Small and mid-size shippers wrap pallets wherever these happen to stand. Many loads are too large, too heavy or too scattered to carry to a fixed wrapper, and wrapping by hand is slow and hard on the back. They need a self-propelled pallet stretch wrapper: a battery machine that drives round a standing pallet by itself, follows the load's outline and lays film from the pallet to the top. One person leads it by hand to the next load, and can push it away with a flat battery.

It works indoors on level concrete among people on foot, so touching a person or trapping a foot must stop it. It is a middle-priced product: buyers compare it with a plain turntable, but expect years of daily use.

| Target or limit | Value |
|---|---|
| Yearly volume | 300 |
| Pallets | 1,200 x 800 x 144 mm; smallest load 800 x 600 mm |
| Wrapped height, with pallet | at least 1,800 mm |
| Film overlap on the pallet | at least 50 mm |
| Film reel | 500 mm wide, 76 mm core, up to 250 mm across, 20 kg |
| Film stretch before the load | at least 150 % |
| Film pull on the load | adjustable to 100 N |
| Driving speed | at least 70 m/min |
| Free lane beside the load | 1,400 mm |
| Height, film unit down / up | at most 2,200 / 2,400 mm |
| Length, running straight | at most 1,900 mm |
| Mass with film | at most 450 kg |
| Wrapping time per charge | at least 1 h |
| Recharge from 230 V | at most 12 h |
| Stopping distance after touching an obstacle | at most 350 mm |
| Drop of the film unit if its suspension fails | at most 50 mm |
| Slope it stands on, full reel at the top | 8° |
| Standard | EN 415-6 |

The designer's answer:

**Weight behind the axle**

The film has to reach 1,800 mm, so there is a tall mast with a film carriage on it. The carriage needs free air on the load's side and behind, so I hang it behind the mast, and both end up behind the rear axle. That decides much of the rest. I estimate 370 kg without film, 390 kg with a full reel, and only about 400 N left on the front wheels when the machine pulls away with the reel at the top.

Driving a steered front wheel would be simple, but it loses on that number. Rolling resistance at 3 % is 115 N, film pull 100 N, and accelerating at 0.3 m/s² takes 390 x 0.3 = 117 N. That makes 332 N, and a tyre loaded with 400 N would slip. So the rear wheels drive, through a bought transaxle with a differential. It gives 2 x 19 N m / 0.125 m = 304 N continuously against 215 N of steady demand, and 720 N at peak.

Weight goes forward wherever it is useful anyway. Two 12 V, 110 Ah gel batteries sit 330 mm ahead of the axle. The floor plate is 20 mm thick (660 x 205 x 20 mm, 21 kg) and the bulkhead 12 mm. The carriage is aluminium. If the machine still rears, two acetal skids 12 mm above the floor and 226 mm behind the axle catch it at 3°.

**Following a load without steering power**

A steering motor with distance sensors would need a controller that can be trusted near people. A wheel that rolls on the pallet does the same job mechanically. It sits on an arm fixed to the steering bracket. A tension spring of 7 N/mm, stretched 76 mm when running straight, pulls a 70 mm lever. The wheel then presses with 7 x 76 x 70 / 400 = 93 N. At 45° of lock its inner edge runs on a circle of about 280 mm radius, inside the 300 mm half-width of the smallest load. A peg in an arc slot in the nose plate ends the swing.

For leading by hand, an over-centre crank slackens the spring. The kingpin runs in two 6205 bearings in a turned tube. A round nut clamps that tube through deck and nose plate, so welding never pulls the bearing seats out of line. The tiller springs upright when released, and a hydraulic damper takes the end of that swing.

**Stretching film without pulling on the load**

A brake on the reel would be cheapest. But stretching film this far takes something like 200 N, and with a brake all of that reaches the load, against a limit of 100 N. So two rubber-covered rollers of 70 mm are geared together with 77 and 28 teeth: 77/28 = 2.75, or 175 % stretch. With 200 N between the rollers and no pull behind them, the motor needs 200 x 0.035 x (50/28 - 50/77) = 8 N m, which is its rating. At 300 rpm the film leaves at 118 m/min. One idler stands on a load cell, which sets the motor's speed.

Threading film through such rollers is where fingers get hurt. I put the four idlers on a gate. With it open, the film is laid behind both rollers. Closing it pushes the film into a W and covers the nips, and a coded sensor frees the drives only then.

**A film unit that must not fall**

The carriage weighs about 44 kg empty, 64 kg with a reel: 628 N. A 20 mm screw with 5 mm lead would have to turn at 1,000 rpm over 1.7 m, about where it starts to whip. An 08B chain, a 15-tooth sprocket and a self-locking worm gearmotor give 1,500 N at 83 mm/s, and hold without power.

A chain can still break. The carriage therefore hangs on it through a pawl. A spring pushes the pawl toward a rack in the mast with 66 N x 80 / 62.5 = 84 N as seen at the chain, and the empty carriage's 430 N holds it off. When the pull goes, the pawl swings in and opens a switch. Rack teeth are 20 mm apart, and I estimate 30 mm of drop and a blow of 11 kN. Pawl and rack are S355, left tough rather than hardened.

Under the carriage and its reel arm hangs a plate with 10 mm of travel. Its switches open within 3.5 mm, which leaves 6.5 mm to stop the lift. At its full 83 mm/s the contactors alone would take about 3 of these, so the control board must lower at 40 mm/s at most, a limit that the model still lacks. The contactors then take 40 x 0.04 = 1.6 mm and leave 4.9 mm for the run-on. Before release this must be measured, and the limit set lower if it is longer.

**Making 300 a year**

At this volume, structure is laser-cut S235, folded and welded, mostly 4 and 8 mm. The mast is a folded 4 mm C of 208 x 129 mm whose lips guide the sliders. Slots let each slider be set to the lips as folded. The body covers are vacuum-formed ABS, which needs draft and generous corners but only simple tools; steel covers could not take the hood's double curves at this price. Only the small switch head on the tiller is injection moulded. Carriage floor and top are screwed, not welded, and each has its bearing seats bored in one set-up. Shafts are turned. Drives, wheels, chain, batteries, controllers, sensors and safety controller are bought.

Leads run inside the tiller and up the mast. An energy chain in its own lane feeds the carriage through one keyed plug. Stop button, bumper, trip plate, pawl switch and gate go to the safety controller on two channels, and two contactors in series cut the drives.

Chassis, transaxle and steering come first, then bumper and mast. The trolley slides in from the top before motor and chain. Covers and tiller follow. The carriage is built on a bench and hung with four M8 screws, so service can take it off the same way. Four screws free the hood.

**What the targets come to**

- Wrapped height: met, the reel's top edge reaches 2,019 mm.
- Overlap: the lower edge comes down to 69 mm, 75 mm over the pallet. Stretched film narrows, so to be tested.
- Pallets and smallest load: the geometry fits; corners to be tested.
- Reel: met, a 250 mm reel clears the carriage side by 50 mm.
- Stretch: met, 175 %.
- Film pull: within the drives' and the 250 N cell's range; grip on the rollers to be tested.
- Speed: met, 80 m/min, 70 with the carriage high.
- Lane: met on straight sides with 1,258 mm; corners to be tested.
- Height: met, 1,989 mm down and 2,172 mm up.
- Length: met, 1,717 mm with a full reel.
- Mass: met by estimate, 390 kg.
- Charge: 2,640 Wh, 60 % usable at this rate, over 1,150 W gives 1.4 h: met.
- Recharge: 60 % of 110 Ah at 15 A takes 4.4 h, which leaves 7.6 h for the slow finish: met.
- Stopping: a 6 N m brake through 30:1 gives 1,440 N, 3.7 m/s². From 1.33 m/s that is 0.24 m, plus 0.05 m of delay. The 0.29 m fits the 317 mm between bumper and tiller. With the carriage high, braking unloads the driven wheels and they may slip first, so to be tested. From 80 m/min, losing a tenth of the braking uses up the 317 mm, so the control board has to hold the machine to 70 m/min once the lift's encoder shows the carriage 500 mm up; this isn't in the model yet. From 1.17 m/s full braking takes 0.18 + 0.05 = 0.23 m, and three tenths of it can be lost within the 317 mm. Missed for a touch at the rear, or on the wheel and arm that follow the pallet, where there is no bumper.
- Drop: 30 mm by estimate, to be tested.
- Slope: about 10° by estimate, to be tested.
- EN 415-6: to be assessed on the first machine.
- Pushing with a flat battery: a knob behind the hatch lifts the brake. Rolling takes 115 N, and the transaxle's drag comes on top, so the push is to be measured.
- Years of daily use: not shown. Battery cycles, slider wear and the fatigue of welds and springs have to be worked out before release.
- Price: not costed.

Of four weak spots I accept only the second. Only the front has a bumper, so touching the pallet-following wheel, its arm, the reel or the tail stops nothing. Before release, all of these must sense a person and stop the machine within 350 mm of the touch. Still to be worked out is how wheel and arm can tell a person from the pallet that they press on, and where a sensing edge fits round a reel that turns, rises and gets changed. The model lacks this sensing. The light front end limits acceleration to 0.3 m/s² and reversing to 20 m/min. The steering depends on a spring and a clean pallet edge. If either fails, the machine drives off among people, so the control board must learn to notice it, perhaps by the corner sensor, and halt. And the worst caught fall may leave a slight set in the mast's lips, so lips, sliders, pawl and rack must be inspected after each one. How far the lips bend is still to be calculated, and they need stiffening if a slider could slip out.

design.py (build123d, millimetres) builds the pieces and their assembly, and ends with product, the parts list, where each made piece names the folder of its shop programs. Its other words: bodies: what moves as one, the first standing still; joins: how the copies of a body hold; joints: a tree, each at 0 in the pose drawn; stops: copies that meet at the end of a range; couples: gears, screws, belts and cables; followers: pushed along until they touch; rolls: how it runs on the floor; springs: their two ends; cables: drawn only; order: each copy with the way it comes from, and how far; show: about six seconds of the product at work; along: threaded on before the wire is fixed; yearly: how many are made in a year; spec: the ratings, loads, sizes and flows of such a product; drives: what moves each axis; tools: tool points with their payload. Part 1 of 6:

FILE: design.py
"""Self-propelled pallet stretch wrapper.

x points to the machine's left, y to its rear, z up; the origin lies on the floor under the middle of the rear axle.
"""
import functools
import math

from build123d import *


SIDES = (1, -1)  # left, right

# ---------------------------------------------------------------- hood and side panels (vacuum formed ABS)
SHELF_Z = 286  # top of the nose rim and of the guards' sills
HOOD_Z, HOOD_REAR = SHELF_Z + 0.5, 117
HOOD_WALL, PANEL_WALL, BOND = 5, 3.5, 0.15
# z; y of the nose's apex; front crease x, y; side crease x, y; the side's rear end x, y; x at the tail
HOOD_ROWS = [(170, -726, 176, -680, 312, -584, 316, -6, 246),
             (286, -718, 168, -674, 308, -572, 313, -4, 242),
             (345, -702, 158, -661, 304, -556, 312, -2, 240),
             (408, -674, 150, -638, 299, -534, 311, 0, 238),
             (510, -640, 148, -606, 284, -488, 309, 2, 234),
             (615, -604, 148, -570, 256, -418, 302, -4, 226),
             (700, -566, 143, -532, 222, -340, 287, -24, 214),
             (810, -496, 132, -466, 180, -230, 258, -60, 192)]
HOOD_BLENDS, HOOD_TAIL = (50, 36, 70, 30), 210  # radii of the upright creases; where the body ends
# y; z of the crown; the shoulder's crease x, z; z of the shoulder at x = 400
ROOF_ROWS = [(-760, 626, 98, 616, 462), (-560, 708, 102, 699, 548), (-400, 748, 110, 740, 602),
             (-200, 773, 118, 766, 668), (0, 784, 118, 779, 700), (240, 772, 100, 766, 650)]
ROOF_BLEND = 22
TRAY_FLOOR, TRAY_Y, TRAY_HALF = 722, (-400, 20), (52, 68)  # the tray in the roof: floor, its length, its half widths
TRAY_FLARE, TRAY_BLEND = 30, 10
HOOD_SCREWS = [(s * 35, y) for s in SIDES for y in (-250, -40)]
PANEL_PULL = Vector(3, -1, 1).normalized()  # the side panels are drawn and trimmed along this
# The hood's edge round a side panel, from the sill up, over the shoulder and out at the tail: x, y, z, radius
SEAM = [(296, -584, 262, 0), (232, -598, 414, 26), (110, -648, 406, 12), (119, -560, 672, 34), (168, -345, 713, 300), (190, -25, 756, 200), (180, 150, 748, 0)]
SEAM_CORNER, PANEL_LAP = (330, 260, 200, 0), 14  # the opening closes outside the hood; a panel lies so far behind its edge
SEAM_TAIL = [(208, 30, 0), (183, 72, 30), (183, 130, 0), (208, 130, 0)]  # the last of the edge is cut from above
PANEL_FOOT = [(264, 113, 506, 8), (304, -56, 506, 20), (298, -168, 428, 20), (292, -172, 326, 20), (288, -212, 291, 20), (288, -540, 291, 60)]
SCOOP = [(162, -598, 478), (262, -470, 552), (208, -336, 706), (162, -526, 642)]  # corners of the hollow in a panel's cheek
SCOOP_DEPTH, SCOOP_SLOPE = 8, 26
VENTS = [((196, -454, 638), (207, -509, 558), 26), ((288, -60, 681), (297, -24, 606), 16)]  # ends and width of the two slots
TUCK = (480, 288, 306)  # a panel tucks in below this height, from this x at the sill to that

# ---------------------------------------------------------------- the other covers (vacuum formed)
COVER_WALL = 3
BODY_HALF, SILL_Z, SILL_IN = 340, 252, 20  # the sills' outside, the foot of their chamfer, and how far it leans in
JOINT_Y = -506  # where the nose rim meets the guards and the skirts begin
RIM_PLAN = [(0, -750, 400), (189, -694, 260), (BODY_HALF, -588, 70), (BODY_HALF, -440, 30)]
RIM_FOOT, RIM_DRAFT, RIM_NOTCH = 202, 2.6, [(170, 196, 0), (150, 234, 12)]  # the lip, and its relief for the steering bracket
RIM_WINDOW = [(0, -664, 200), (150, -628, 100), (258, -548, 30), (258, -440, 0)]
RIM_SCREWS = [(s * x, y) for s in SIDES for x, y in ((70, -668), (226, -600))]
GUARD_IN, GUARD_FOOT, PAD_X = 258, 249, 290
SILL_TOP = [SHELF_Z + (275 - x) * math.tan(math.radians(1.2)) for x in (250, 263, 320)]  # a sill has draft: at its inner edge, its screw and its chamfer
# A guard seen from the side (y, z, radius): at its inner edge, at the top of the chamfer, and on its face
GUARD_ROWS = [(250, [(-600, 190, 12), (116, 190, 12), (116, 494, 24), (14, 494, 12), (2, SILL_TOP[0], 30), (-600, SILL_TOP[0], 12)]),
              (BODY_HALF - SILL_IN, [(-596, 194, 12), (102, 194, 12), (102, 488, 24), (26, 488, 12), (14, SILL_TOP[2], 30), (-596, SILL_TOP[2], 12)]),
              (BODY_HALF, [(-570, 220, 12), (78, 220, 12), (78, 464, 16), (46, 464, 10), (30, SILL_Z, 44), (-570, SILL_Z, 12)])]
PAD = [(-160, 240, 10), (60, 240, 10), (60, 490, 10), (-50, 498, 20), (-160, 422, 20)]  # the wall behind the hatch
WHEEL_ARCH = [(-112, 243, 0), (-60, 266, 200), (40, 266, 60), (92, 243, 0)]
PAD_SCREWS, SILL_SCREW = [(-125, 400), (-10, 440)], (268, -478)
HATCH, HATCH_X = [(-158, 316, 16), (4, 330, 12), (20, 484, 14), (-50, 494, 24), (-158, 420, 24)], 318
INLET, INLET_CUT, INLET_SCREWS = (-70, 420), (28, 20), 40  # IEC 60320 C14 inlet behind the hatch
CATCH = (-70, 362)  # the hatch's magnet
ISOLATOR_AT, BRAKE_KNOB_AT = (-120, 356), (-18, 352)  # the battery's main switch and the brake's hand release lie behind the hatch too
MAST_HALF, MAST_FRONT, MAST_REAR, MAST_TOP = 104, 125, 254, 1962
HEAD_FRONT = 48
HEAD_ROWS = [(-132, [(56, 1478, 8), (104.5, 1542, 8), (104.5, 1996, 8)]), (-HEAD_FRONT, [(54, 1540, 8), (95, 1592, 8), (95, 1990, 8)])]
HEAD_HOLLOW, HEAD_SINK = [(48, 1554, 10), (84, 1599, 10), (84, 1902, 10), (58, 1930, 10)], 7
HEAD_VENTS, HEAD_VENT = [1862 - 30 * k for k in range(4)], (122, 4)
HEAD_SCREW_Y, HEAD_SCREW_Z = 102, (1621, 1918)
CAP_PLAN, CAP_PLATE, CAP_HIGH = [(106, 32, 14), (138, 72, 14), (138, 244, 14), (116, 268, 14)], 4, 21
CAP_SCREWS = [(s * 118, y) for s in SIDES for y in (90, 196)]
POD_Y, POD_SPLIT = (38, 260), MAST_HALF + 0.5
POD_TOP, POD_FOOT = (193, 1357), (218, 1013)  # x, z of its sloping front
POD_BROW, POD_CHIN, POD_BLEND = (244, 1398), (246, 982), 5  # x, z toward which the facets above and below it rise; the radius of all edges
POD_ROWS = [(96, 0, (1004, 1372), 25), (246, 7.5, (1014, 1350), 22)]  # x; draft taken off each side; the side's height; corner
POD_FIN = [(96, (126, 253), (936, 1431)), (226, (132, 247), (1001, 1362))]
POD_HOLLOW, POD_SINK = ((-94, 94), (-330, -8)), 12  # on the front, from the middle of its top edge
POD_SCREW_X, POD_SCREW_Z = 121, (1058, 1316)
POD_BACK_X, POD_PILLARS = 26, [(82, 1075), (82, 1310)]
SCREEN, SCREEN_CUT, SCREEN_V = (130, 196), (118, 184), -125  # 7 inch touch screen, upright
SCREEN_DEEP, SCREEN_SCREWS = 30, (-35, 35)
BUTTONS, STOP_BUTTON, KEY_SWITCH, BUTTON_HOLE = [(-42, -248), (22, -248)], (-48, -286), (44, -288), 22.5
SEAL, RIM_GAP = 1, 0.15  # rubber under what is screwed onto a cover, and the air under a trimmed rim

# ---------------------------------------------------------------- chassis (welded S235 plate)
PLATE, SHEET, BRACKET_T, THIN = 8, 4, 3, 2  # the usual thicknesses
DECK_Z, TUB_HALF, TUB_FOOT = 248, 330, 15
DECK_TOP = DECK_Z + PLATE
SKIRT_REAR, SKIRT_STEP, SKIRT_HOLE = -104, (-480, 126), (-490, 169)
FORKS, FORK_WIDE, FORK_Z = (-441, -169), 110, 208  # pockets for a lift truck's forks
FEELER_RELIEF = (-396, 138, 186)  # the right skirt is cut back for the feeler arm
BULKHEAD_Y, BULKHEAD_T, FLOOR_Y, FLOOR_T = -382, 12, -165, 20  # the heavy front offsets mast and carriage
WALL_Y = MAST_FRONT - PLATE
REAR_WALL = [(250, 40, 10), (250, 250, 0), (270, 290, 10), (266, 510, 0), (254, 615, 100), (228, 722, 20), (170, 750, 40), (142, 756, 4), (142, 720, 6)]  # the mast's lugs fold through its notch
# Two gussets tie the rear wall's top to the deck, over the axle hangers and the rear fork channel
GUSSET_X, GUSSET_WINDOW = 228, [(82, 291, 15), (82, 560, 15), (-65, 291, 15)]
GUSSET = [(WALL_Y - 10, DECK_TOP), (WALL_Y, DECK_TOP + 10), (WALL_Y, 660), (WALL_Y - 20, 660, 10), (-100, 300, 40), (-155, 284, 6), (-155, DECK_TOP)]
WHEEL_D, WHEEL_WIDE, HUB_X = 250, 60, (272, 322)
AXLE_Z, AXLE_PAD, AXLE_BOLTS = WHEEL_D / 2, 160, [(s * 215, t * 34) for s in SIDES for t in SIDES]
HANGER_WIDE, HANGER_HALF = 50, 72
KINGPIN_Y = -585
KING_TUBE_D, KING_BORE, KING_Z = 65, 45, (192, 280)
KING_COLLAR, KING_NUT, KING_PITCH = 75, (85, 12), 2  # a KM13 nut on the deck draws the tube's collar against the nose plate
NOSE_T, NOSE_INSET, NOSE_BORE = 20, 30, KING_TUBE_D + 0.2  # the plate under the deck's nose carries the kingpin's tube, and its slot ends the steering's swing
NOSE_HOLES = [(s * 140, y) for s in SIDES for y in (-640, -540)]  # hold it on the mill, and for welding
SENSOR_R, SENSOR_TURN, SENSOR_SLOT, SENSOR_HOLE = 60, -40, 22, 8.5  # the corner sensor is set to switch between 16 and 37 degrees to the right
SIDE_PLATE_X = PAD_X - COVER_WALL - PLATE
BATTERY, BATTERY_AT = (172, 330, 220), (169, -330)  # 12 V 110 Ah
STRAP_Y, STRAP_ROD_X, STRAP_WIDE = (BATTERY_AT[1] - 75, BATTERY_AT[1] + 75), 40, 30
MAIN_FUSE_AT = (170, STRAP_Y[1])  # on the strap, beside the plus post
CHARGER, CHARGER_AT = (170, 100, 60), (122, 10)
BRIDGE_HALF, BRIDGE_FRONT = 55, -275  # carries the hood's tray
RELEASE, RELEASE_BAR, RELEASE_D = (-125, 340), 25, 20  # y, z of the shaft that tensions the steering spring
RELEASE_LUG_X, CRANK_X, HANDLE_X = -78, -49, -324  # the handle stays inside the body's width
CRANK_R, CRANK_HALF, PAST_CENTRE, RELEASE_SWING = 110, 15, 10, 110  # the crank gives the spring 113 back
HANDLE_R, HANDLE_TURN = 380, 75  # its length, and its angle to the crank: 60 N at the knob tension the spring
CATCH_D, POST_BAR = 20, 14
EARTH = (20, 380)  # y, z of the earth screw
MAST_BOLTS = [(s * 48, z) for s in SIDES for z in (215, 330, 670)]
CONTROL_SCREWS = [(s * 205, z) for s in SIDES for z in (360, 669)]
AXLE_LEADS, FRONT_LEADS, TILLER_LEAD, BRAKE_LEAD = (110, 88), (20, -300), (42, -618), (175, -88)  # where leads pass the deck
HOOP_Z, HOOP_T, HOOP_END, HOOP_KNEE = (30, 125), 1.5, -436, -844
HOOP_FLANK, HOOP_TURN, HOOP_NOSE = 760, 24, 285  # radius and angle of the hoop's flanks, and the radius of its nose
HOOP_SCREWS, FLAG_SCREWS = [(-456, 50), (-456, 105)], [(-519, 80), (-519, 112)]
FLAG_X, FLAG_HIGH, FLAG_T, FLAG_STRAP_T = 276, 60, 1.5, 5
FLAG_MID = (FLAG_SCREWS[0][1] + FLAG_SCREWS[1][1]) / 2
BUMPER_SWITCH, SWITCH_LEAD_X = (192, 248), 140
PLUNGER, STRIKER_GAP = (265, BULKHEAD_Y - 12), 0.3  # x, y of a switch's tip, and the air that its striker is set to

# ---------------------------------------------------------------- steering, tiller and feeler (on the bracket's own axes)
STEER_NOW, STEER_RANGE = -28, (-45, 50)  # degrees to the left of straight ahead; the smallest load asks for -40, and beyond 50 the tiller meets the nose
BRACKET_HALF, BRACKET_Y, BRACKET_Z = 56, (-158, 52), (72, 185)
CHEEK_IN = BRACKET_HALF - PLATE
FRONT_D, FRONT_WIDE = 200, 50
FRONT_HUB = (108, 154)
PIVOT, PIVOT_D, SLEEVE_D = (-200, 90), 12, 22  # y, z of the tiller's cross bolt
PIVOT_SHOULDER, PIVOT_THREAD = 110, (10, 16)  # ISO 7379: both bushes run on its ground shoulder
PIVOT_SEAT_D, PIVOT_SEAT_DEEP = 20, 2.5  # its head is sunk in the right cheek, so that the nut tightens on the shoulder and leaves the cheeks free
PIVOT_HOLE, PIVOT_HEAD_X = PIVOT_D + 0.3, PIVOT_SEAT_DEEP - BRACKET_HALF
TILLER_STOP, TILLER_STOP_D, TILLER_SWING = (-143, 130), 16, 60  # swung down, the grip is 150 ahead of the hoop, and the tube just clears the hoop at full lock
TILLER_EYE, TILLER_ANCHOR, TILLER_SPRING_X = (-164, 152), (34, 152), 18
# A damper brakes the tiller as it springs back, and keeps the last of its stroke when the upper horn is on the cross bar
DAMPER_D, DAMPER_PITCH, DAMPER_LONG, DAMPER_ROD, DAMPER_OUT, DAMPER_TRAVEL = 14, 1.5, 70, 5, 8, 11.5
DAMPER_CAP_D, DAMPER_CAP_LONG, DAMPER_DOME = 10, 6, 30
DAMPER_R, DAMPER_SLOPE = 88, -45  # it meets the horn so far from the pivot, and square to it at half its stroke
DAMPER_LUG_AT, DAMPER_LUG_WIDE, DAMPER_LUG_T = 28, 32, 12
TILLER_D, TILLER_WALL, TILLER_LEAN, TILLER_BELOW = 50, 2, 12, 24
TILLER_PATH = [(156, 0), (57, 572), (14, 860), (84, 0)]  # a straight (length, 0) or a bend (angle, radius)
LOOP_D, LOOP_WALL, LOOP_OUT, LOOP_SPAN, LOOP_AT = 20, 2, 120, 156, 60
TILLER_HOLE = 136  # the leads enter so far up the tube
# The switch head along the tiller's last straight: place, half width, top, underside, corner radius
GRIP_ROWS = [(-32, 29, 31, -29, 22), (0, 32, 33, -32, 18), (50, 34, 39, -33, 15), (95, 33, 32, -33, 15), (136, 29, 16, -31, 14)]
GRIP_WALL, GRIP_DRAFT, GRIP_SCREWS, GRIP_BUTTONS = 3, 2, (16, 66), 13
LEVER_Z, LEVER_T, LEVER_R, LEVER_HALF = 303, 12, 70, 16
LEVER_HUB, LEVER_BORE, LEVER_KEYWAY = 40, 20, (6, 12.8)  # DIN 6885
KING_SLEEVE, HUB_SPACER = (32, 26), (25, 21)  # tubes between inner rings
PEG_R, PEG_TURN, PEG_D, SPRING_PIN = 90, 250, 25, 14
# The steering spring presses the feeler on with 90 N. Its rear hook is a loop of 100 in which the crank's post slides, so that it goes slack when released
STEER_SPRING = dict(wire=5, outer=28, active_coils=72, free_length=480)
TILLER_SPRING = dict(wire=3.2, outer=22, active_coils=41, free_length=162)
ARM, ARM_WALL, ARM_Y, ARM_Z = 30, 2, -128, (161, 232)
ARM_JOINT, ARM_ELBOW, ARM_TURN = 365, 400, 45
ARM_RUNS, ROD_FROM_END, ARM_END_T = (123, 82, 205), 25, 12  # in plan, from the elbow: low run, crank, high run
ARM_SCREWS, SPIGOT = [(-120, 120), (-88, 120), (-92, 165)], (25, 95)
ROD_D, ROD_TOP, FEELER_Z, FEELER_D, FEELER_WIDE, FEELER_HUB = 20, 371, 135, 296, 92, 76
FEELER_RANGE, ROD_FLAT = (-59, 27), 8  # from 30 above the floor until the hub is under the arm

# ---------------------------------------------------------------- mast and lift
MAST_FOOT, MAST_JOINT, MAST_LIP = 48, 735, 64  # the lips end at this x
MAST_IN, WEB_IN = MAST_HALF - SHEET, MAST_FRONT + SHEET
LUG_WIDE, LUG_BOLTS = 32, (155, 224)
KNUCKLE_D, KNUCKLE_LONG = 18, 40
CHAIN_PITCH, CHAIN_ROLLER, CHAIN_LINKS, SPROCKET_TEETH = 12.7, 8.51, 290, 15  # 08B-1
CHAIN_R = CHAIN_PITCH / 2 / math.sin(math.pi / SPROCKET_TEETH)
CHAIN_SPAN = (CHAIN_LINKS - SPROCKET_TEETH) / 2 * CHAIN_PITCH
CHAIN_Y, DRIVE_Z = 182, 1880
IDLER_Z = DRIVE_Z - CHAIN_SPAN
MOTOR_PLATE_Y, MOTOR_WINDOW = 146, ((-72, 72), (1600, 1946))
GEARBOX_SCREWS = [(s * 32, DRIVE_Z + t * 32) for s in SIDES for t in SIDES]
TENSIONER, TAKE_UP = 40, (-15, 3)  # the idler's block, and how far it slides down and up
TENSION_NUT, TENSION_LUG, TENSION_LUG_Z = (44, 30, 10), (30, 34, 12), 206
SKID, SKIDS = (40, 28), [(s * 70, 226) for s in SIDES]  # 12 above the floor: they catch the machine at 3 degrees if it rears
CHAIN_GUARD, CHAIN_GUARD_Y = (41, 60), 210  # half width, and that over the flanges; its back
# Each sprocket's guard: y of its flanges, z of the sprocket, of the mouth that the chain leaves by, and of its far end
UPPER_GUARD, LOWER_GUARD = (MOTOR_PLATE_Y + PLATE, DRIVE_Z, DRIVE_Z - 60, MAST_TOP - 2), (WEB_IN, IDLER_Z, IDLER_Z + 66, MAST_FOOT + 2)
TIE_BAR, TIE_BAR_Y, TIE_BAR_Z = (10, 44), 182, (900, 1300, 1700)  # the harness is tied to these; they are welded into the right wall and ground flush
# An energy chain feeds the carriage. It runs in a lane of its own, between the mast's left wall and a strip
CARRIER, CARRIER_R, CARRIER_LONG, CARRIER_X = (26, 15), 45, 940, 83
CARRIER_Z, CARRIER_END, CARRIER_WALL = (1075, 596), 40, 2.5  # where it leaves its fixed and its moving end
CARRIER_LEADS = {-2: -8.6, -1: -4.2, 0: 1.7, 1: 7.6}  # four leads lie side by side in it, so far from its middle
LANE_X, LANE_Z, LANE_STRIP = 62, (360, MAST_JOINT + 10), (76, 365)
JAW_GAP, COMB_T = 18, 6  # the chain lies between the trolley's arm and its jaw, whose comb enters the links
# Fall arrest. The chain's arm is welded to a pawl on the trolley: the chain's pull holds the pawl on its stop, and without that pull a spring swings it into a rack in the mast
PAWL_X, PAWL_T, PAWL_PLAY, PAWL_SWING = -32, 12, 0.5, 10  # its pivot, its thickness, the air on each face, and its swing
PAWL_BAR, PAWL_NOSE, PAWL_STOP_R = 20, (-47, -91), 66  # the width of its frame; from the pivot, the tip of its nose when it has caught, and the pin that ends its swing
PAWL_BLOCK, PAWL_BORE, PAWL_EYE, PAWL_PIN, PAWL_PIN_HEAD = 32, 18, 18.2, 17.9, (28, 4)  # a square bar carries both pins
PAWL_SPRING, PAWL_SEAT = dict(wire=2, outer=24, active_coils=10, free_length=89, fitted_length=45), (16, -80)  # the empty carriage's weight overcomes it; its seat, from the pivot
PAWL_TONGUE, LUG_TONGUE = (10, 15), (14, 17)  # length and width of the tongues that the spring sits over
SLACK_GAP, SWITCH_LUG_X, PAWL_LUG_HALF = 2.5, 14, 12  # the slack-chain switch is set so far off the pawl, and opens before the nose is at the rack
RACK_TIP_X, RACK_PITCH, RACK_TOOTH, RACK_TEETH = -70, 20, (11, 3, 15), (28, 44)  # a tooth's depth, and its height at tip and root; the teeth below and above the mast's joint
RACK_TAB, RACK_TAB_STEP, RACK_GAP = 20, 8, 1  # a tab behind every eighth tooth is welded into the mast's right wall and ground flush, and fillets hold the ends; the racks part at the joint
LIFT_RANGE = (-290, 1160)  # from the height as drawn
TROLLEY_Z, TROLLEY_HALF, TROLLEY_Y = (400, 700), 114, 266
SLIDER_X, SLIDER_DEEP, SLIDER_LONG, SLIDER_PLAY = (49, 78), 28, 60, 0.5
SLIDER_SIDE_PLAY, SLIDER_SETTING = 1, 5  # slots let each slider be set to the lips as folded; mast and foot are welded with one gauge between their lips
LEAD_IN = (1, 6)  # eases the sliders over the mast's joint
CARRIAGE_SCREWS = [(s * 103, z) for s in SIDES for z in (500, 600)]  # a driver reaches them past the rollers
STOP_SCREW_X, END_SENSOR_X = 76, -87
POD_SCREWS = [(y, z) for y in (160, 220) for z in (1050, 1330)]
POD_LEADS = (190, 1130)
CAP_LUG_AT = (86, 190)
GLAND_AT, LIGHT_LEAD = (230, 1909), (115, 230)  # the light's lead leaves the mast's left wall by an elbow, and rises into the cap
LIGHT_BOARD, LIGHT_BOARD_AT, LIGHT_SCREWS = (200, 90), (0, 110), [(s * 60, 0) for s in SIDES]

# ---------------------------------------------------------------- film carriage
BACK_Y, CARRIAGE_X, CARRIAGE_REAR = TROLLEY_Y + PLATE, (-192, 138), 510
CARRIAGE_Z, CARRIAGE_T = (348, 874), 10  # the room between its two plates, and their thickness
EAR_X, EAR_Z = (-312, -197), (760, 1012)
EAR_SLOT_AT, EAR_SLOT = (-228, 849), (62, 22)
GEAR_COVER_Z, COVER_SCREW_Z, CLIP_AT = (885, 960), 896, (304, 858)
# Floor and top are not welded: they are screwed to the back by their edges, and two turned posts hold their bearing seats in line
POSTS, POST_D, POST_SPIGOT = [(121, 410), (-175, 362)], 20, (16, 2.5)
EDGE_SCREWS_X, EDGE_THREAD = [-170 + 96 * k for k in range(4)], 14
MODULE, TEETH, GEAR_Z, GEAR_WIDE = 2, dict(motor=50, slow=77, fast=28), 892, 20  # the motor's gear drives both others, which stretch the film by 175 %
ROLLER_D, ROLLER_TUBE, ROLLER_WALL, ROLLER_END = 70, 60, 3, 9
# The idlers ride on a gate. With the gate open the film is laid behind both rollers; shutting it pushes the film into a W, and covers every nip
GATE_AT, GATE_SWING, GATE_T, GATE_GAP = (-180, 430), 100, 6, 1
GATE_STEP = 59  # idlers and rollers lie in turn on arcs about the hinge, so far apart
FAST_AT, SLOW_AT = [(GATE_AT[0] + k * GATE_STEP, GATE_AT[1]) for k in (2, 4)]
IDLER_ARCS, IDLER_D, IDLER_BORE = [(5 * GATE_STEP, 3), (3 * GATE_STEP, -9), (26, -67), (GATE_STEP, -24)], 35, 25  # radius and angle: inlet, middle, outlet, and the one that weighs the film's pull
GATE_ARM = [(-192, 392, 12), (-113, 392, 12), (-113, 455, 10), (-20, 455, 10), (-20, 388, 13), (8, 388, 13), (8, 455, 10), (99, 455, 10), (99, 431, 12), (138, 431, 12), (138, 508, 4), (-130, 508, 10), (-192, 446, 12)]
GATE_SHEET = [(134, 504), (134, 471), (-126, 471), (-126, 429)]
GATE_STOP, GATE_PIN, LATCH_AT, GATE_SWITCH_AT = (40, -20), (8, 20), (95, 492), (-50, 490)
LOAD_CELL, CELL_LEAD = (25, 36), 9.5  # diameter and length; its lead leaves so far from its axis
NIP_WALL = (-129, 381)  # x and rear edge of the wall that shuts the rollers' right side
# A plate hangs under the whole carriage and its reel arm. Pressed anywhere with 30 N it opens a switch within 3.5, and the lift stands before the rest is used up
TRIP_T, TRIP_TRAVEL, TRIP_FRONT = 3, 10, 268
HANGERS, HANGER_D, TRIP_SWITCHES = [(-150, 305), (95, 305), (165, 385), (165, 485)], 10, [(105, 365), (-95, 365)]
PLUG_AT, TOP_LEADS = (51, 745), (120, 318)
HORN_AT = (340, 812)
HORN_SCREWS = [(HORN_AT[0] + s * 33, HORN_AT[1]) for s in SIDES]
REEL_AT, REEL_D, REEL_WIDE, REEL_CORE = (313, 425), 190, 500, 76
MANDREL_D, MANDREL_WALL, MANDREL_TOP, SPINDLE_D = 75, 2.5, 790, 20  # fits a 76 core
DRAG_SPRING = dict(wire=2.5, outer=28, active_coils=4, free_length=38, fitted_length=30)

# ---------------------------------------------------------------- electrics and bought drives
CONTROL_Y, CONTROL_T, CONTROL_PLATE = WALL_Y - 10, 4, ((-225, 225), (345, 684))
# Units on the control plate: width, height, depth; x and z of their middle
TRACTION_DRIVER, TRACTION_AT = (150, 95, 45), (105, 480)
LIFT_DRIVER, LIFT_AT = (110, 70, 35), (105, 615)
CONTACTOR, CONTACTORS_AT = (44, 56, 55), [(-30, 450), (-30, 530)]
FUSE, FUSE_AT = (56, 26, 28), (-8, 645)
SAFETY_UNIT, SAFETY_AT = (100, 70, 45), (-135, 405)
FUSE_BLOCK, FUSE_BLOCK_AT = (84, 56, 35), (-150, 620)
CONTROL_BOARD, CONTROL_BOARD_AT, BOARD_SCREWS = (130, 110), (-145, 500), [(s * 59, t * 49) for s in SIDES for t in SIDES]
STRETCH_DRIVER, STRETCH_DRIVER_Z = (98, 56, 35), 912
EAR, EAR_T = 7, 3  # a unit's screws stand so far from its case, in flanges so thick
TRACTION_MOTOR_AT = (-105, 105)
LIFT_MOTOR_AT, LIFT_MOTOR_FOOT, STRETCH_MOTOR_FOOT = (35, 108), 1620, 630
# The control board's plugs: x, y, series and poles. All latch, and no two are alike
BOARD_PLUGS = {"supply": (55, 29, "VH", 4), "traction": (55, -6, "XA", 4), "lift": (55, -28, "XA", 5), "charger": (38, -46, "XA", 2), "safety": (8, -46, "VH", 6), "corner": (-22, -46, "XA", 3),
               "light": (40, 46, "VH", 2), "pod": (14, 46, "VH", 5), "carriage": (-14, 46, "XA", 6), "encoder": (-38, 46, "VH", 3), "low end": (-56, 26, "Micro-Fit", 3), "high end": (-56, 4, "Micro-Fit", 4)}
LIGHT_PLUG = (-60, 38)
TERMINAL = (40, 135)  # a battery's posts, from its middle


# ================================================================ helpers
LOW = (Align.CENTER, Align.CENTER, Align.MIN)
CUT = Mode.SUBTRACT
CLEAR = {3: 3.4, 4: 4.5, 5: 5.5, 6: 6.6, 8: 9, 10: 11, 12: 13}  # clearance holes for screws
PITCH = {3: 0.5, 4: 0.7, 5: 0.8, 6: 1, 8: 1.25, 10: 1.5, 12: 1.75, 14: 2}  # ISO coarse threads
SUNK_HEAD = 2.24  # of the thread's diameter
X, Y, Z = Vector(1, 0, 0), Vector(0, 1, 0), Vector(0, 0, 1)
FRONT_VIEW = Plane((0, 0, 0), x_dir=X, z_dir=-Y)  # sketch in x, z; it extrudes to the front


def polar(r, angle, centre=(0, 0)):
    return (centre[0] + r * math.cos(math.radians(angle)), centre[1] + r * math.sin(math.radians(angle)))


def along(point, way, x_dir=None):
    """The place of a piece whose origin lies at point and whose z axis points along way."""
    return Location(Plane(point, x_dir=x_dir, z_dir=way))


def outline(corners):
    """A closed wire through corners (x, y) or (x, y, radius)."""
    points, ends, edges = [Vector(c[0], c[1]) for c in corners], [], []
    for k, corner in enumerate(corners):
        p, r = points[k], corner[2] if len(corner) > 2 else 0
        a, b = (points[k - 1] - p).normalized(), (points[(k + 1) % len(points)] - p).normalized()
        half = math.acos(max(-1, min(1, a.dot(b)))) / 2
        reach = r / math.tan(half)
        ends.append((p + a * reach, p + (a + b).normalized() * (r / math.sin(half) - r) if r else None, p + b * reach))
    for (start, middle, end), following in zip(ends, ends[1:] + ends[:1]):
        if middle is not None:
            edges.append(Edge.make_three_point_arc(start, middle, end))
        if (following[0] - end).length > 1e-6:
            edges.append(Edge.make_line(end, following[0]))
    return Wire(edges)


def shape(corners):
    """The face inside such corners, looking up."""
    face = Face(outline(corners))
    return face if face.normal_at().Z > 0 else -face


def both(half):
    """Corners of an outline that is symmetric about x = 0, from those on its +x side."""
    return [*half, *[(-c[0], *c[1:]) for c in reversed(half) if c[0]]]


def inset(corners, by):
    """The corners with the sides moved inward: all by one amount, or each by its own pair, at its start and at its end."""
    count = len(corners)
    by = by if isinstance(by, list) else [(by, by)] * count
    points = [Vector(c[0], c[1]) for c in corners]
    turn = math.copysign(1, sum(a.cross(b).Z for a, b in zip(points, points[1:] + points[:1])))
    inward = [Z.cross(points[(k + 1) % count] - points[k]).normalized() * turn for k in range(count)]
    moved = []
    for k, corner in enumerate(corners):
        a, b, before, after = inward[k - 1], inward[k], by[k - 1][1], by[k][0]
        det = a.cross(b).Z
        shift = Vector(before * b.Y - after * a.Y, after * a.X - before * b.X) / det
        radius = corner[2] - math.copysign(1, det * turn) * (before + after) / 2 if len(corner) > 2 and corner[2] else 0
        moved.append((*tuple(points[k] + shift)[:2], radius))
    return moved


def lofted(rows, wall=0.0, plane=Plane.XY, ruled=False):
    """A solid through rows (height above plane, corners); with wall, the surface that lies so far inside it."""
    wires = []
    for k, (height, corners) in enumerate(rows):
        (h0, below), (h1, above) = rows[max(k - 1, 0)], rows[min(k + 1, len(rows) - 1)]
        drift = [(Vector(b[:2]) - Vector(a[:2])) / (h1 - h0) for a, b in zip(below, above)]
        by = []
        for i in range(len(corners)):
            j = (i + 1) % len(corners)
            across = Z.cross(Vector(corners[j][:2]) - Vector(corners[i][:2])).normalized()
            by.append([wall * math.hypot(1, across.dot(drift[end])) for end in (i, j)])
        wires.append(plane.offset(height) * outline(inset(corners, by) if wall else corners))
    return Solid.make_loft(wires, ruled)


def prism(corners, low, high, plane=Plane.XY):
    return Solid.extrude(plane.offset(low) * shape(corners), plane.z_dir * (high - low))


def block(x, y, z):
    """A box between two x, two y and two z."""
    return Solid.make_box(abs(x[1] - x[0]), abs(y[1] - y[0]), abs(z[1] - z[0]), Plane((min(x), min(y), min(z))))


def rod(point, way, d, length):
    return Solid.make_cylinder(d / 2, length, Plane(point, z_dir=way))


def creases(solid, least=20):
    """The edges at which two faces of the solid meet at an angle."""
    sides = {}
    for face in solid.faces():
        for edge in face.edges():
            sides.setdefault(edge, []).append(face)
    return [e for e, f in sides.items() if len(f) == 2 and f[0].normal_at(e @ 0.5).get_angle(f[1].normal_at(e @ 0.5)) > least]


def holes(d, points):
    """Round holes in the sketch at hand."""
    with Locations(*points):
        Circle(d / 2, mode=CUT)


def window(x, y, radius):
    """A rectangular opening in the sketch at hand."""
    add(shape(rectangle(x, y, radius)), mode=CUT)


def rectangle(x, y, radius=0):
    return [(x[0], y[0], radius), (x[1], y[0], radius), (x[1], y[1], radius), (x[0], y[1], radius)]


def slot_corners(a, b, width, radius):
    a, b = Vector(a), Vector(b)
    side = Z.cross(b - a).normalized() * width / 2
    return [(*tuple(p)[:2], radius) for p in (a - side, b - side, b + side, a + side)]


def folded(points, t, radius):
    """The section of a sheet whose middle runs through points; radius is the inside one, or one for each bend."""
    points = [Vector(p) for p in points]
    radii = [0, *(radius if isinstance(radius, list) else [radius] * (len(points) - 2)), 0]
    normals = [Z.cross(b - a).normalized() for a, b in zip(points, points[1:])]
    left, right = [], []
    for p, r, a, b in zip(points, radii, normals[:1] + normals, normals + normals[-1:]):
        shift = (a + b) * (t / 2 / (1 + a.dot(b)))
        leftward = a.cross(b).Z > 0
        left.append((*tuple(p + shift)[:2], r and r + t * (not leftward)))
        right.append((*tuple(p - shift)[:2], r and r + t * leftward))
    return shape(right + left[::-1])


def pan(length, width, height, t, fixings=()):
    """A sheet box, open toward +z, with its floor on z = 0 and open corners; fixings are (d, x, y)."""
    with BuildPart() as box:
        for plane, span, run in ((FRONT_VIEW, length, width), (Plane.YZ, width, length)):
            edge = (span - t) / 2
            with BuildSketch(plane):
                add(folded([(-edge, height), (-edge, t / 2), (edge, t / 2), (edge, height)], t, t))
            extrude(amount=run / 2 - 2 * t, both=True)
        for d, x, y in fixings:
            add(rod((x, y, -1), Z, d, t + 2), mode=CUT)
    return box.part


def lathed(profile, keyway=None):
    """A turned piece from its half section (radius, z); keyway is (width, floor's x, from z, to z)."""
    with BuildPart() as part:
        with BuildSketch(Plane.XZ):
            add(shape(profile))
        revolve(axis=Axis.Z)
        if keyway:
            width, floor, z0, z1 = keyway
            with BuildSketch(Plane.YZ.offset(floor)):
                with Locations((0, (z0 + z1) / 2)):
                    SlotOverall(z1 - z0, width, rotation=90)
            extrude(amount=10, mode=CUT)
    return part.part


def stepped(steps, lead=0.5):
    """The outside (radius, z) of a shaft from its steps (diameter, from z, to z), with a lead-in on each outside corner."""
    points = []
    for k, (d, z0, z1) in enumerate(steps):
        before, after = steps[k - 1][0] if k else 0, steps[k + 1][0] if k + 1 < len(steps) else 0
        points += [(d / 2 - lead, z0), (d / 2, z0 + lead)] if before < d else [(d / 2, z0)]
        points += [(d / 2, z1 - lead), (d / 2 - lead, z1)] if after < d else [(d / 2, z1)]
    return points


def tapped_end(d, z, way, thread=None):
    """The half section of a tapped hole in a shaft's end at z, from its drill point out to its mouth."""
    core, thread = (d - PITCH[d]) / 2, thread or 2.4 * d
    drilled = thread + 3 * PITCH[d]
    return [(0, z + way * (drilled + 0.6 * core)), (core, z + way * drilled), (core, z + way * thread), (d / 2, z + way * thread), (d / 2, z)]


def countersunk(d, t):
    """The hole for an ISO 10642 screw, from its mouth on z = 0 down through a plate."""
    r, bore = SUNK_HEAD * d / 2, CLEAR[d] / 2
    return lathed([(0, -t), (bore, -t), (bore, bore - r), (r, 0), (0, 0)])


def shaft(steps, taps=(None, None), keyway=None):
    """A solid turned piece; taps are the threads in its lower and upper end."""
    z0, z1 = steps[0][1], steps[-1][2]
    start = tapped_end(taps[0], z0, 1) if taps[0] else [(0, z0)]
    end = tapped_end(taps[1], z1, -1)[::-1] if taps[1] else [(0, z1)]
    return lathed(start + stepped(steps) + end, keyway)


def sleeve(outside, inside, lead=0.5):
    """A hollow turned piece from the steps of its outside and of its bore."""
    bore = [p for d, z0, z1 in inside for p in ((d / 2, z0), (d / 2, z1))]
    (r0, z0), (r1, z1) = bore[0], bore[-1]
    bore = [(r0 + lead, z0), (r0, z0 + lead), *bore[1:-1], (r1, z1 - lead), (r1 + lead, z1)]
    return lathed(stepped(outside, lead) + bore[::-1])


def ring(d, bore, length):
    """A length of tube or bar, a washer or a coil spring, from z = 0."""
    with BuildPart() as part:
        Cylinder(d / 2, length, align=LOW)
        if bore:
            Cylinder(bore / 2, length, align=LOW, mode=CUT)
    return part.part


# ================================================================ hood and side panels
def hood_walls(wall):
    rows = []
    for z, nose, x1, y1, x2, y2, x3, y3, x4 in HOOD_ROWS:
        points = [(x1, y1), (x2, y2), (x3, y3), (x4, HOOD_TAIL - z / 20)]
        rows.append((z, both([(0, nose, 0.6 * x1 * x1 / (y1 - nose)), *[(*p, r) for p, r in zip(points, HOOD_BLENDS)]])))
    return lofted(rows, wall)


def hood_roof(wall):
    rows = [(-y, both([(0, crown, 900), (x, z, 70), (400, low), (400, 100)])) for y, crown, x, z, low in reversed(ROOF_ROWS)]
    return lofted(rows, wall, FRONT_VIEW)


@functools.cache
def skin(wall=0.0):
    """The body that hood and side panels are cut from, or what lies a wall inside it."""
    with BuildPart() as body:
        add(hood_walls(wall))
        add(hood_roof(wall), mode=Mode.INTERSECT)
        fillet([e for e in creases(body.part) if e.center().Z > 500], ROOF_BLEND - wall)
    return body.part.solid()


@functools.cache
def hood_body(wall=0.0):
    floor = both([(TRAY_HALF[0], TRAY_Y[0], 40), (TRAY_HALF[1], TRAY_Y[1], 24)])
    flare = 100 * math.tan(math.radians(TRAY_FLARE))
    grown = wall * math.tan(math.radians(45 - TRAY_FLARE / 2))
    with BuildPart() as tray:
        add(lofted([(TRAY_FLOOR - wall, inset(floor, -grown)), (TRAY_FLOOR - wall + 100, inset(floor, -grown - flare))], ruled=True))
        fillet(tray.edges().group_by(Axis.Z)[0], TRAY_BLEND - HOOD_WALL + wall + 2)
    with BuildPart() as body:
        add(skin(wall))
        add(tray.part, mode=CUT)
        fillet([e for e in creases(body.part) if e.center().Z > TRAY_FLOOR], TRAY_BLEND - wall)
    return body.part.solid()


PANEL_PLANE = Plane((0, 0, 0), x_dir=Z.cross(PANEL_PULL).normalized(), z_dir=PANEL_PULL)


def seen(points):
    """Points (x, y, z, radius) of the skin, as corners on the plane that a side panel is drawn from."""
    return [(*tuple(PANEL_PLANE.to_local_coords(Vector(p[:3])))[:2], *p[3:]) for p in points]


def hood_opening():
    return seen([*SEAM, SEAM_CORNER])


def panel_edge():
    lapped = inset(hood_opening(), -PANEL_LAP)
    return [*lapped[1:-2], *seen([(166, 113, 756, 8), *PANEL_FOOT, (266, -592, 292, 8)])]


def make_hood():
    opening = prism(hood_opening(), 200, 700, PANEL_PLANE) & block((100, 500), (-900, 300), (100, 900))
    with BuildPart() as hood:
        add(hood_body())
        add(hood_body(HOOD_WALL), mode=CUT)
        add(block((-400, 400), (-900, HOOD_REAR), (HOOD_Z, 900)), mode=Mode.INTERSECT)
        for cut in (opening, prism(SEAM_TAIL, 700, 800)):
            add([cut, cut.mirror(Plane.YZ)], mode=CUT)
        add([rod((x, y, TRAY_FLOOR + 1), -Z, CLEAR[6], 10) for x, y in HOOD_SCREWS], mode=CUT)
    return hood.part


@functools.cache
def panel_body(wall=0.0):
    """A side panel's outside, or what lies a wall inside it, drawn along z."""
    a, b, c, d = spots = [Vector(p) for p in SCOOP]
    cheek = Plane((a + b + c + d) / 4, z_dir=(c - a).cross(d - b))
    funnel = prism(rectangle((-220, 220), (-220, 220)), -60, 60, cheek)
    for p, q in zip(spots, spots[1:] + spots[:1]):
        level = (q - p).cross(cheek.z_dir).cross(q - p)
        funnel = funnel.split(Plane(p, z_dir=level.rotate(Axis(p, q - p), -SCOOP_SLOPE)).offset(-wall), Keep.TOP)
    scoop = funnel - hood_walls(HOOD_WALL + BOND + wall + SCOOP_DEPTH)
    top, x0, x1 = TUCK
    tuck = prism([(x0 - wall - (x1 - x0) * 0.7, SHELF_Z - (top - SHELF_Z) * 0.7), (400, 100), (400, top), (x1 - wall, top)], -300, 700, FRONT_VIEW)
    with BuildPart() as body:
        add(skin(HOOD_WALL + BOND + wall))
        add([scoop, tuck], mode=CUT)
    return PANEL_PLANE.to_local_coords(body.part.solid())


def panel_vents():
    return [(*seen([a, b]), width) for a, b, width in VENTS]


def side_panel():
    with BuildPart() as panel:
        add(panel_body())
        add(panel_body(PANEL_WALL), mode=CUT)
        add(prism(panel_edge(), 300, 700), mode=Mode.INTERSECT)
        add([prism(slot_corners(a, b, width, 5.5), 300, 700) for a, b, width in panel_vents()], mode=CUT)
    return panel.part.solids().sort_by(SortBy.VOLUME)[-1]


def make_left_panel():
    return side_panel()


def make_right_panel():
    return mirror(side_panel(), Plane.YZ)


# ================================================================ the other covers
def tray_body(low, high, wall, edge, plane=Plane.XY):
    """A drafted body with a flat crown and a rounded edge, or what lies a wall inside it."""
    with BuildPart() as body:
        add(lofted([low, high], wall, plane, ruled=True))
        if wall:
            split(bisect_by=plane.offset(high[0] - wall), keep=Keep.BOTTOM)
        fillet(body.faces().sort_by(Axis(plane.origin, plane.z_dir))[-1].edges(), edge - wall)
    return body.part.solid()


def hollow(corners, depth, wall, plane):
    """The cutter for a recess with sides at 45 degrees, whose mouth is corners on plane."""
    ring_at = lambda h: (h, inset(corners, -h - wall * math.sqrt(2)))
    return lofted([ring_at(-depth - wall), ring_at(1)], plane=plane, ruled=True)


@functools.cache
def rim_body(wall=0.0):
    lean, foot = math.degrees(math.atan2(SILL_IN, SHELF_Z - SILL_Z)), RIM_FOOT - 20
    with BuildPart() as body:
        for angle, mode in ((RIM_DRAFT, Mode.ADD), (lean, Mode.INTERSECT)):
            by = wall / math.cos(math.radians(angle)) - (SILL_Z - foot) * math.tan(math.radians(angle))
            extrude(Plane.XY.offset(foot) * shape(inset(both(RIM_PLAN), by)), SHELF_Z - wall - foot, taper=angle, mode=mode)
        if not wall:
            fillet(body.faces().sort_by(Axis.Z)[-1].edges(), COVER_WALL)
    return body.part.solid()


def make_nose_rim():
    with BuildPart() as rim:
        add(rim_body())
        add(rim_body(COVER_WALL), mode=CUT)
        add(block((-400, 400), (-800, JOINT_Y - 0.5), (RIM_FOOT, 300)), mode=Mode.INTERSECT)
        add(prism(both(RIM_WINDOW), SHELF_Z - 6, 300), mode=CUT)
        add(prism(both(RIM_NOTCH), 660, 800, FRONT_VIEW), mode=CUT)
        add([rod((x, y, SHELF_Z + 1), -Z, CLEAR[5], 6) for x, y in RIM_SCREWS], mode=CUT)
    return rim.part


GUARD_PLANE = Plane.YZ  # guards, hatch and pod are drawn along z, which is the machine's x


@functools.cache
def guard_body(wall=0.0):
    inner, knee, face = GUARD_ROWS
    spots, drops = [[Vector(c[:2]) for c in row[1]] for row in (knee, face)], []
    for k in range(len(face[1])):  # each side of the chamfer has its own slope
        ends = (k, (k + 1) % len(face[1]))
        across = Z.cross(spots[1][ends[1]] - spots[1][k]).normalized()
        drops.append([wall * math.tan(math.atan2(SILL_IN, across.dot(spots[1][i] - spots[0][i])) / 2) for i in ends])
    rows = [(inner[0], inset(inner[1], wall)), (knee[0] - wall * 0.55, inset(knee[1], wall)), (face[0] - wall, inset(face[1], drops))]
    with BuildPart() as body:
        add(lofted(rows, ruled=True))
        add(tray_body((inner[0], inset(PAD, -2)), (PAD_X, PAD), wall, 6))
    return body.part.solid()


def guard(side):
    with BuildPart() as part:
        add(guard_body())
        add(guard_body(COVER_WALL), mode=CUT)
        add(block((JOINT_Y + 0.5, 200), (GUARD_FOOT, 600), (GUARD_IN, 400)), mode=Mode.INTERSECT)
        add(prism(WHEEL_ARCH, PAD_X + 8, 400), mode=CUT)
        add([rod((y, z, PAD_X + 1), -Z, CLEAR[5], 6) for y, z in PAD_SCREWS], mode=CUT)
        add(rod((SILL_SCREW[1], SHELF_Z + 1, SILL_SCREW[0]), -Y, CLEAR[5], 6), mode=CUT)
        if side > 0:
            add(prism(inlet_window(), PAD_X - 5, PAD_X + 1), mode=CUT)
            add([rod((*at, PAD_X + 1), -Z, d, 6) for at, d in ((CATCH, CATCH_D + 13), (ISOLATOR_AT, 33), (BRAKE_KNOB_AT, 25))], mode=CUT)
        else:
            add(rod((*RELEASE, PAD_X + 1), -Z, RELEASE_BAR + 2, 6), mode=CUT)
    return part.part

def inlet_window():
    return rectangle((INLET[0] - 29, INLET[0] + 29), (INLET[1] - 15, INLET[1] + 15), 6)


def make_left_guard():
    return guard(1)


def make_right_guard():
    return mirror(guard(-1), Plane.YZ)


def hatch_body(wall=0.0):
    return tray_body((PAD_X - 12, inset(HATCH, -1)), (HATCH_X, inset(HATCH, 2)), wall, 7)


def make_hatch():
    with BuildPart() as hatch:
        add(hatch_body())
        add(hatch_body(COVER_WALL), mode=CUT)
        split(bisect_by=Plane.XY.offset(PAD_X + RIM_GAP))
    return hatch.part


@functools.cache
def head_body(wall=0.0):
    """The mast head's housing, drawn along z, which is the machine's -y."""
    with BuildPart() as body:
        add(tray_body(*[(h, both(half)) for h, half in HEAD_ROWS], wall, 6))
        add(hollow(both(HEAD_HOLLOW), HEAD_SINK, wall, Plane.XY.offset(-HEAD_FRONT)), mode=CUT)
    return body.part.solid()


def head_side(side, z, depth=0):
    """A point of the housing's side at its screws, so far under the surface, and the way that the side faces."""
    (h0, low), (h1, high) = HEAD_ROWS
    lean = (low[-1][0] - high[-1][0]) / (h1 - h0)
    way = Vector(side, -lean, 0).normalized()
    return Vector(side * (low[-1][0] - lean * (-HEAD_SCREW_Y - h0)), HEAD_SCREW_Y, z) - way * depth, way


def make_head_housing():
    with BuildPart() as housing:
        add(head_body())
        add(head_body(COVER_WALL), mode=CUT)
        add(block((-200, 200), (1400, MAST_TOP - 0.5), (0.5 - MAST_FRONT, 0)), mode=Mode.INTERSECT)
        with BuildSketch(Plane.XY.offset(-HEAD_FRONT)):
            with Locations(*[(0, z) for z in HEAD_VENTS]):
                SlotOverall(*HEAD_VENT)
        extrude(amount=-15, mode=CUT)
        for point, way in (head_side(s, z, -1) for s in SIDES for z in HEAD_SCREW_Z):
            add(FRONT_VIEW.to_local_coords(rod(point, -way, CLEAR[5], 6)), mode=CUT)
    return housing.part


def cap_body(wall=0.0):
    return tray_body((-12, inset(both(CAP_PLAN), -0.6)), (CAP_HIGH, inset(both(CAP_PLAN), 1)), wall, 5)


def make_light_cap():
    with BuildPart() as cap:
        add(cap_body())
        add(cap_body(COVER_WALL), mode=CUT)
        split(bisect_by=Plane.XY.offset(RIM_GAP))
        add([rod((x, y, CAP_HIGH + 1), -Z, CLEAR[4], 6) for x, y in CAP_SCREWS], mode=CUT)
    return cap.part


POD_MID = sum(POD_Y) / 2
POD_UP = Vector(POD_TOP[0] - POD_FOOT[0], 0, POD_TOP[1] - POD_FOOT[1]).normalized()
POD_FRONT = Plane((POD_TOP[0], POD_MID, POD_TOP[1]), x_dir=Y, z_dir=Y.cross(POD_UP))
POD_PANEL = POD_FRONT.offset(-POD_SINK)  # the face that carries screen and buttons
POD_DRAFT = POD_ROWS[1][1] / (POD_ROWS[1][0] - POD_ROWS[0][0])


def in_pod(plane):
    """A plane of the machine, as it lies on the pod's own axes."""
    turn = lambda v: (v.Y, v.Z, v.X)
    return Plane(turn(plane.origin), x_dir=turn(plane.x_dir), z_dir=turn(plane.z_dir))


@functools.cache
def pod_body(wall=0.0):
    rows = []
    for x, less, (low, high), corner in POD_ROWS:
        y0, y1 = POD_Y[0] + less, POD_Y[1] - less
        rows.append((x, [(y, z, 7) for y, z in ((y0, low), (y0 + corner, low - corner), (y1 - corner, low - corner), (y1, low), (y1, high), (y1 - corner, high + corner * 0.6), (y0 + corner, high + corner * 0.6), (y0, high))]))
    front = in_pod(POD_FRONT)
    with BuildPart() as body:
        add(lofted(rows, POD_BLEND, ruled=True))
        trough = [(1450, 300), POD_BROW[::-1], (*POD_TOP[::-1], 3), (*POD_FOOT[::-1], 3), POD_CHIN[::-1], (940, 300)]
        add(prism(inset(trough, -POD_BLEND), 0, 300, Plane.YZ), mode=CUT)
        offset(amount=POD_BLEND - wall)
        split(bisect_by=Plane.XY.offset(POD_ROWS[0][0]))
        fin = lofted([(x, rectangle(y, z, 6)) for x, y, z in POD_FIN], wall, ruled=True).split(front.offset(-8 - wall), Keep.BOTTOM)
        add(fin.fillet(4 - wall, fin.faces().sort_by(Axis.Z)[-1].edges()))
        add(hollow(rectangle(*POD_HOLLOW, 14), POD_SINK, wall, front), mode=CUT)
        fillet(next(f for f in body.faces().filter_by(front) if f.inner_wires()).inner_wires()[0].edges(), POD_BLEND - wall)
    return body.part.solid()


def pod_side(side, z, depth=0):
    """A point of the pod's side at its screws, so far under the surface, and the way that the side faces."""
    way = Vector(POD_DRAFT, side, 0).normalized()
    half = (POD_Y[1] - POD_Y[0]) / 2 - POD_DRAFT * (POD_SCREW_X - POD_ROWS[0][0])
    return Vector(POD_SCREW_X, POD_MID + side * half, z) - way * depth, way


def make_screen_clamp():
    """Its two screws draw the screen's bezel onto the pod."""
    edge, back = SCREEN_CUT[0] / 2 + 6, -SCREEN_DEEP - THIN / 2
    with BuildPart() as clamp:
        with BuildSketch(FRONT_VIEW):
            add(folded([(-edge, -SEAL - COVER_WALL), (-edge, back), (edge, back), (edge, -SEAL - COVER_WALL)], THIN, THIN))
        extrude(amount=60, both=True)
        add([rod((x, 0, back - THIN), Z, CLEAR[4], 2 * THIN) for x in SCREEN_SCREWS], mode=CUT)
    return clamp.part


def screen_window():
    return rectangle((-SCREEN_CUT[0] / 2, SCREEN_CUT[0] / 2), (SCREEN_V - SCREEN_CUT[1] / 2, SCREEN_V + SCREEN_CUT[1] / 2), 6)


def make_pod():
    with BuildPart() as pod:
        add(pod_body())
        add(pod_body(COVER_WALL), mode=CUT)
        split(bisect_by=Plane.XY.offset(POD_SPLIT))
        with BuildSketch(in_pod(POD_PANEL).offset(1)):
            add(shape(screen_window()))
            with Locations(*BUTTONS, STOP_BUTTON, KEY_SWITCH):
                Circle(BUTTON_HOLE / 2)
        extrude(amount=-6, mode=CUT)
        for point, way in (pod_side(s, z, -1) for s in SIDES for z in POD_SCREW_Z):
            add(GUARD_PLANE.to_local_coords(rod(point, -way, CLEAR[4], 6)), mode=CUT)
    return pod.part


POD_BACK_PLANE = Plane((0, 0, 0), x_dir=-Y, z_dir=-X)


def pod_back_body(wall=0.0):
    y0, y1 = -POD_Y[0], 0.5 - MAST_FRONT
    row = lambda less, low, high: [(y0 - less, low, 10), (y0 - less, high, 10), (y0 - less - 25, high + 15, 10), (y1 + less, high + 15, 10), (y1 + less, low - 25, 10), (y0 - less - 25, low - 25, 10)]
    return tray_body((-116, row(0, 1002, 1373)), (-POD_BACK_X, row(4, 1012, 1364)), wall, 9)


def make_pod_back():
    with BuildPart() as back:
        add(pod_back_body())
        add(pod_back_body(COVER_WALL), mode=CUT)
        split(bisect_by=Plane.XY.offset(0.5 - MAST_HALF))
        add([rod((-y, z, 1 - POD_BACK_X), -Z, CLEAR[4], 6) for y, z in POD_PILLARS], mode=CUT)
    return back.part


# ================================================================ chassis
def release_stops():
    off = math.degrees(math.asin((CRANK_HALF + POST_BAR / 2) / 32))
    return [polar(32, a, RELEASE) for a in (-PAST_CENTRE - off, RELEASE_SWING - PAST_CENTRE + off)]


def charger_screws():
    return [(CHARGER_AT[0] + s * (CHARGER[0] / 2 + 7), CHARGER_AT[1]) for s in SIDES]


def make_deck():
    nose = inset(both(RIM_PLAN), 14)[:2]
    half = [*nose, (TUB_HALF, -572, 50), (TUB_HALF, SKIRT_REAR, 4), (294, SKIRT_REAR, 4), (294, -46, 4), (260, -46, 6), (260, 46, 6), (294, 46, 4), (294, 84, 10), (250, 104, 0), (250, WALL_Y, 0)]
    with BuildPart() as deck:
        with BuildSketch():
            add(shape(both([(0, *half[0][1:]), *half[1:]])))
            holes(KING_TUBE_D + 0.4, [(0, KINGPIN_Y)])
            holes(8, [(STRAP_ROD_X, y) for y in STRAP_Y])
            with Locations(corner_sensor()):
                SlotCenterToCenter(SENSOR_SLOT, SENSOR_HOLE, rotation=90 + SENSOR_TURN, mode=CUT)
            holes(5, charger_screws())
            holes(14, [TILLER_LEAD, BRAKE_LEAD])
            holes(26, [AXLE_LEADS, FRONT_LEADS])
        extrude(amount=PLATE)
    return deck.part


def make_nose_plate():
    apex, cheek, corner = inset(both(RIM_PLAN), NOSE_INSET)[:3]
    play = 2.5  # round the steering peg
    short = math.degrees(play / PEG_R)
    with BuildPart() as plate:
        with BuildSketch():
            add(shape(both([(0, *apex[1:]), cheek, corner, (corner[0], FORKS[0] - FORK_WIDE / 2 - SHEET, 4)])))
            holes(NOSE_BORE, [(0, KINGPIN_Y)])
            holes(18, [TILLER_LEAD])
            holes(CLEAR[10], NOSE_HOLES)
            SlotArc(CenterArc((0, KINGPIN_Y), PEG_R, PEG_TURN + STEER_RANGE[0] + short, STEER_RANGE[1] - STEER_RANGE[0] - 2 * short), PEG_D + 2 * play, mode=CUT)
            with Locations(corner_sensor()):
                SlotCenterToCenter(SENSOR_SLOT, 30, rotation=90 + SENSOR_TURN, mode=CUT)
        extrude(amount=NOSE_T)
    return plate.part


def skirt(side):
    front, (step_y, step_z) = JOINT_Y, SKIRT_STEP
    relief = [(front, FEELER_RELIEF[2], 3), (FEELER_RELIEF[0], FEELER_RELIEF[2], 6), (FEELER_RELIEF[0], FEELER_RELIEF[1], 6), (step_y, FEELER_RELIEF[1], 3)]
    with BuildPart() as plate:
        with BuildSketch():
            add(shape([(step_y, TUB_FOOT, 4), (SKIRT_REAR, TUB_FOOT, 4), (SKIRT_REAR, DECK_Z), (front, DECK_Z), *([(front, step_z, 3), (step_y, step_z, 3)] if side > 0 else relief)]))
            for y in FORKS:
                window((y - FORK_WIDE / 2, y + FORK_WIDE / 2), (FORK_Z, DECK_Z + 10), 4)
            holes(6, HOOP_SCREWS)
            if side > 0:
                holes(7, [SKIRT_HOLE])
        extrude(amount=PLATE)
    return plate.part


def make_left_skirt():
    return skirt(1)
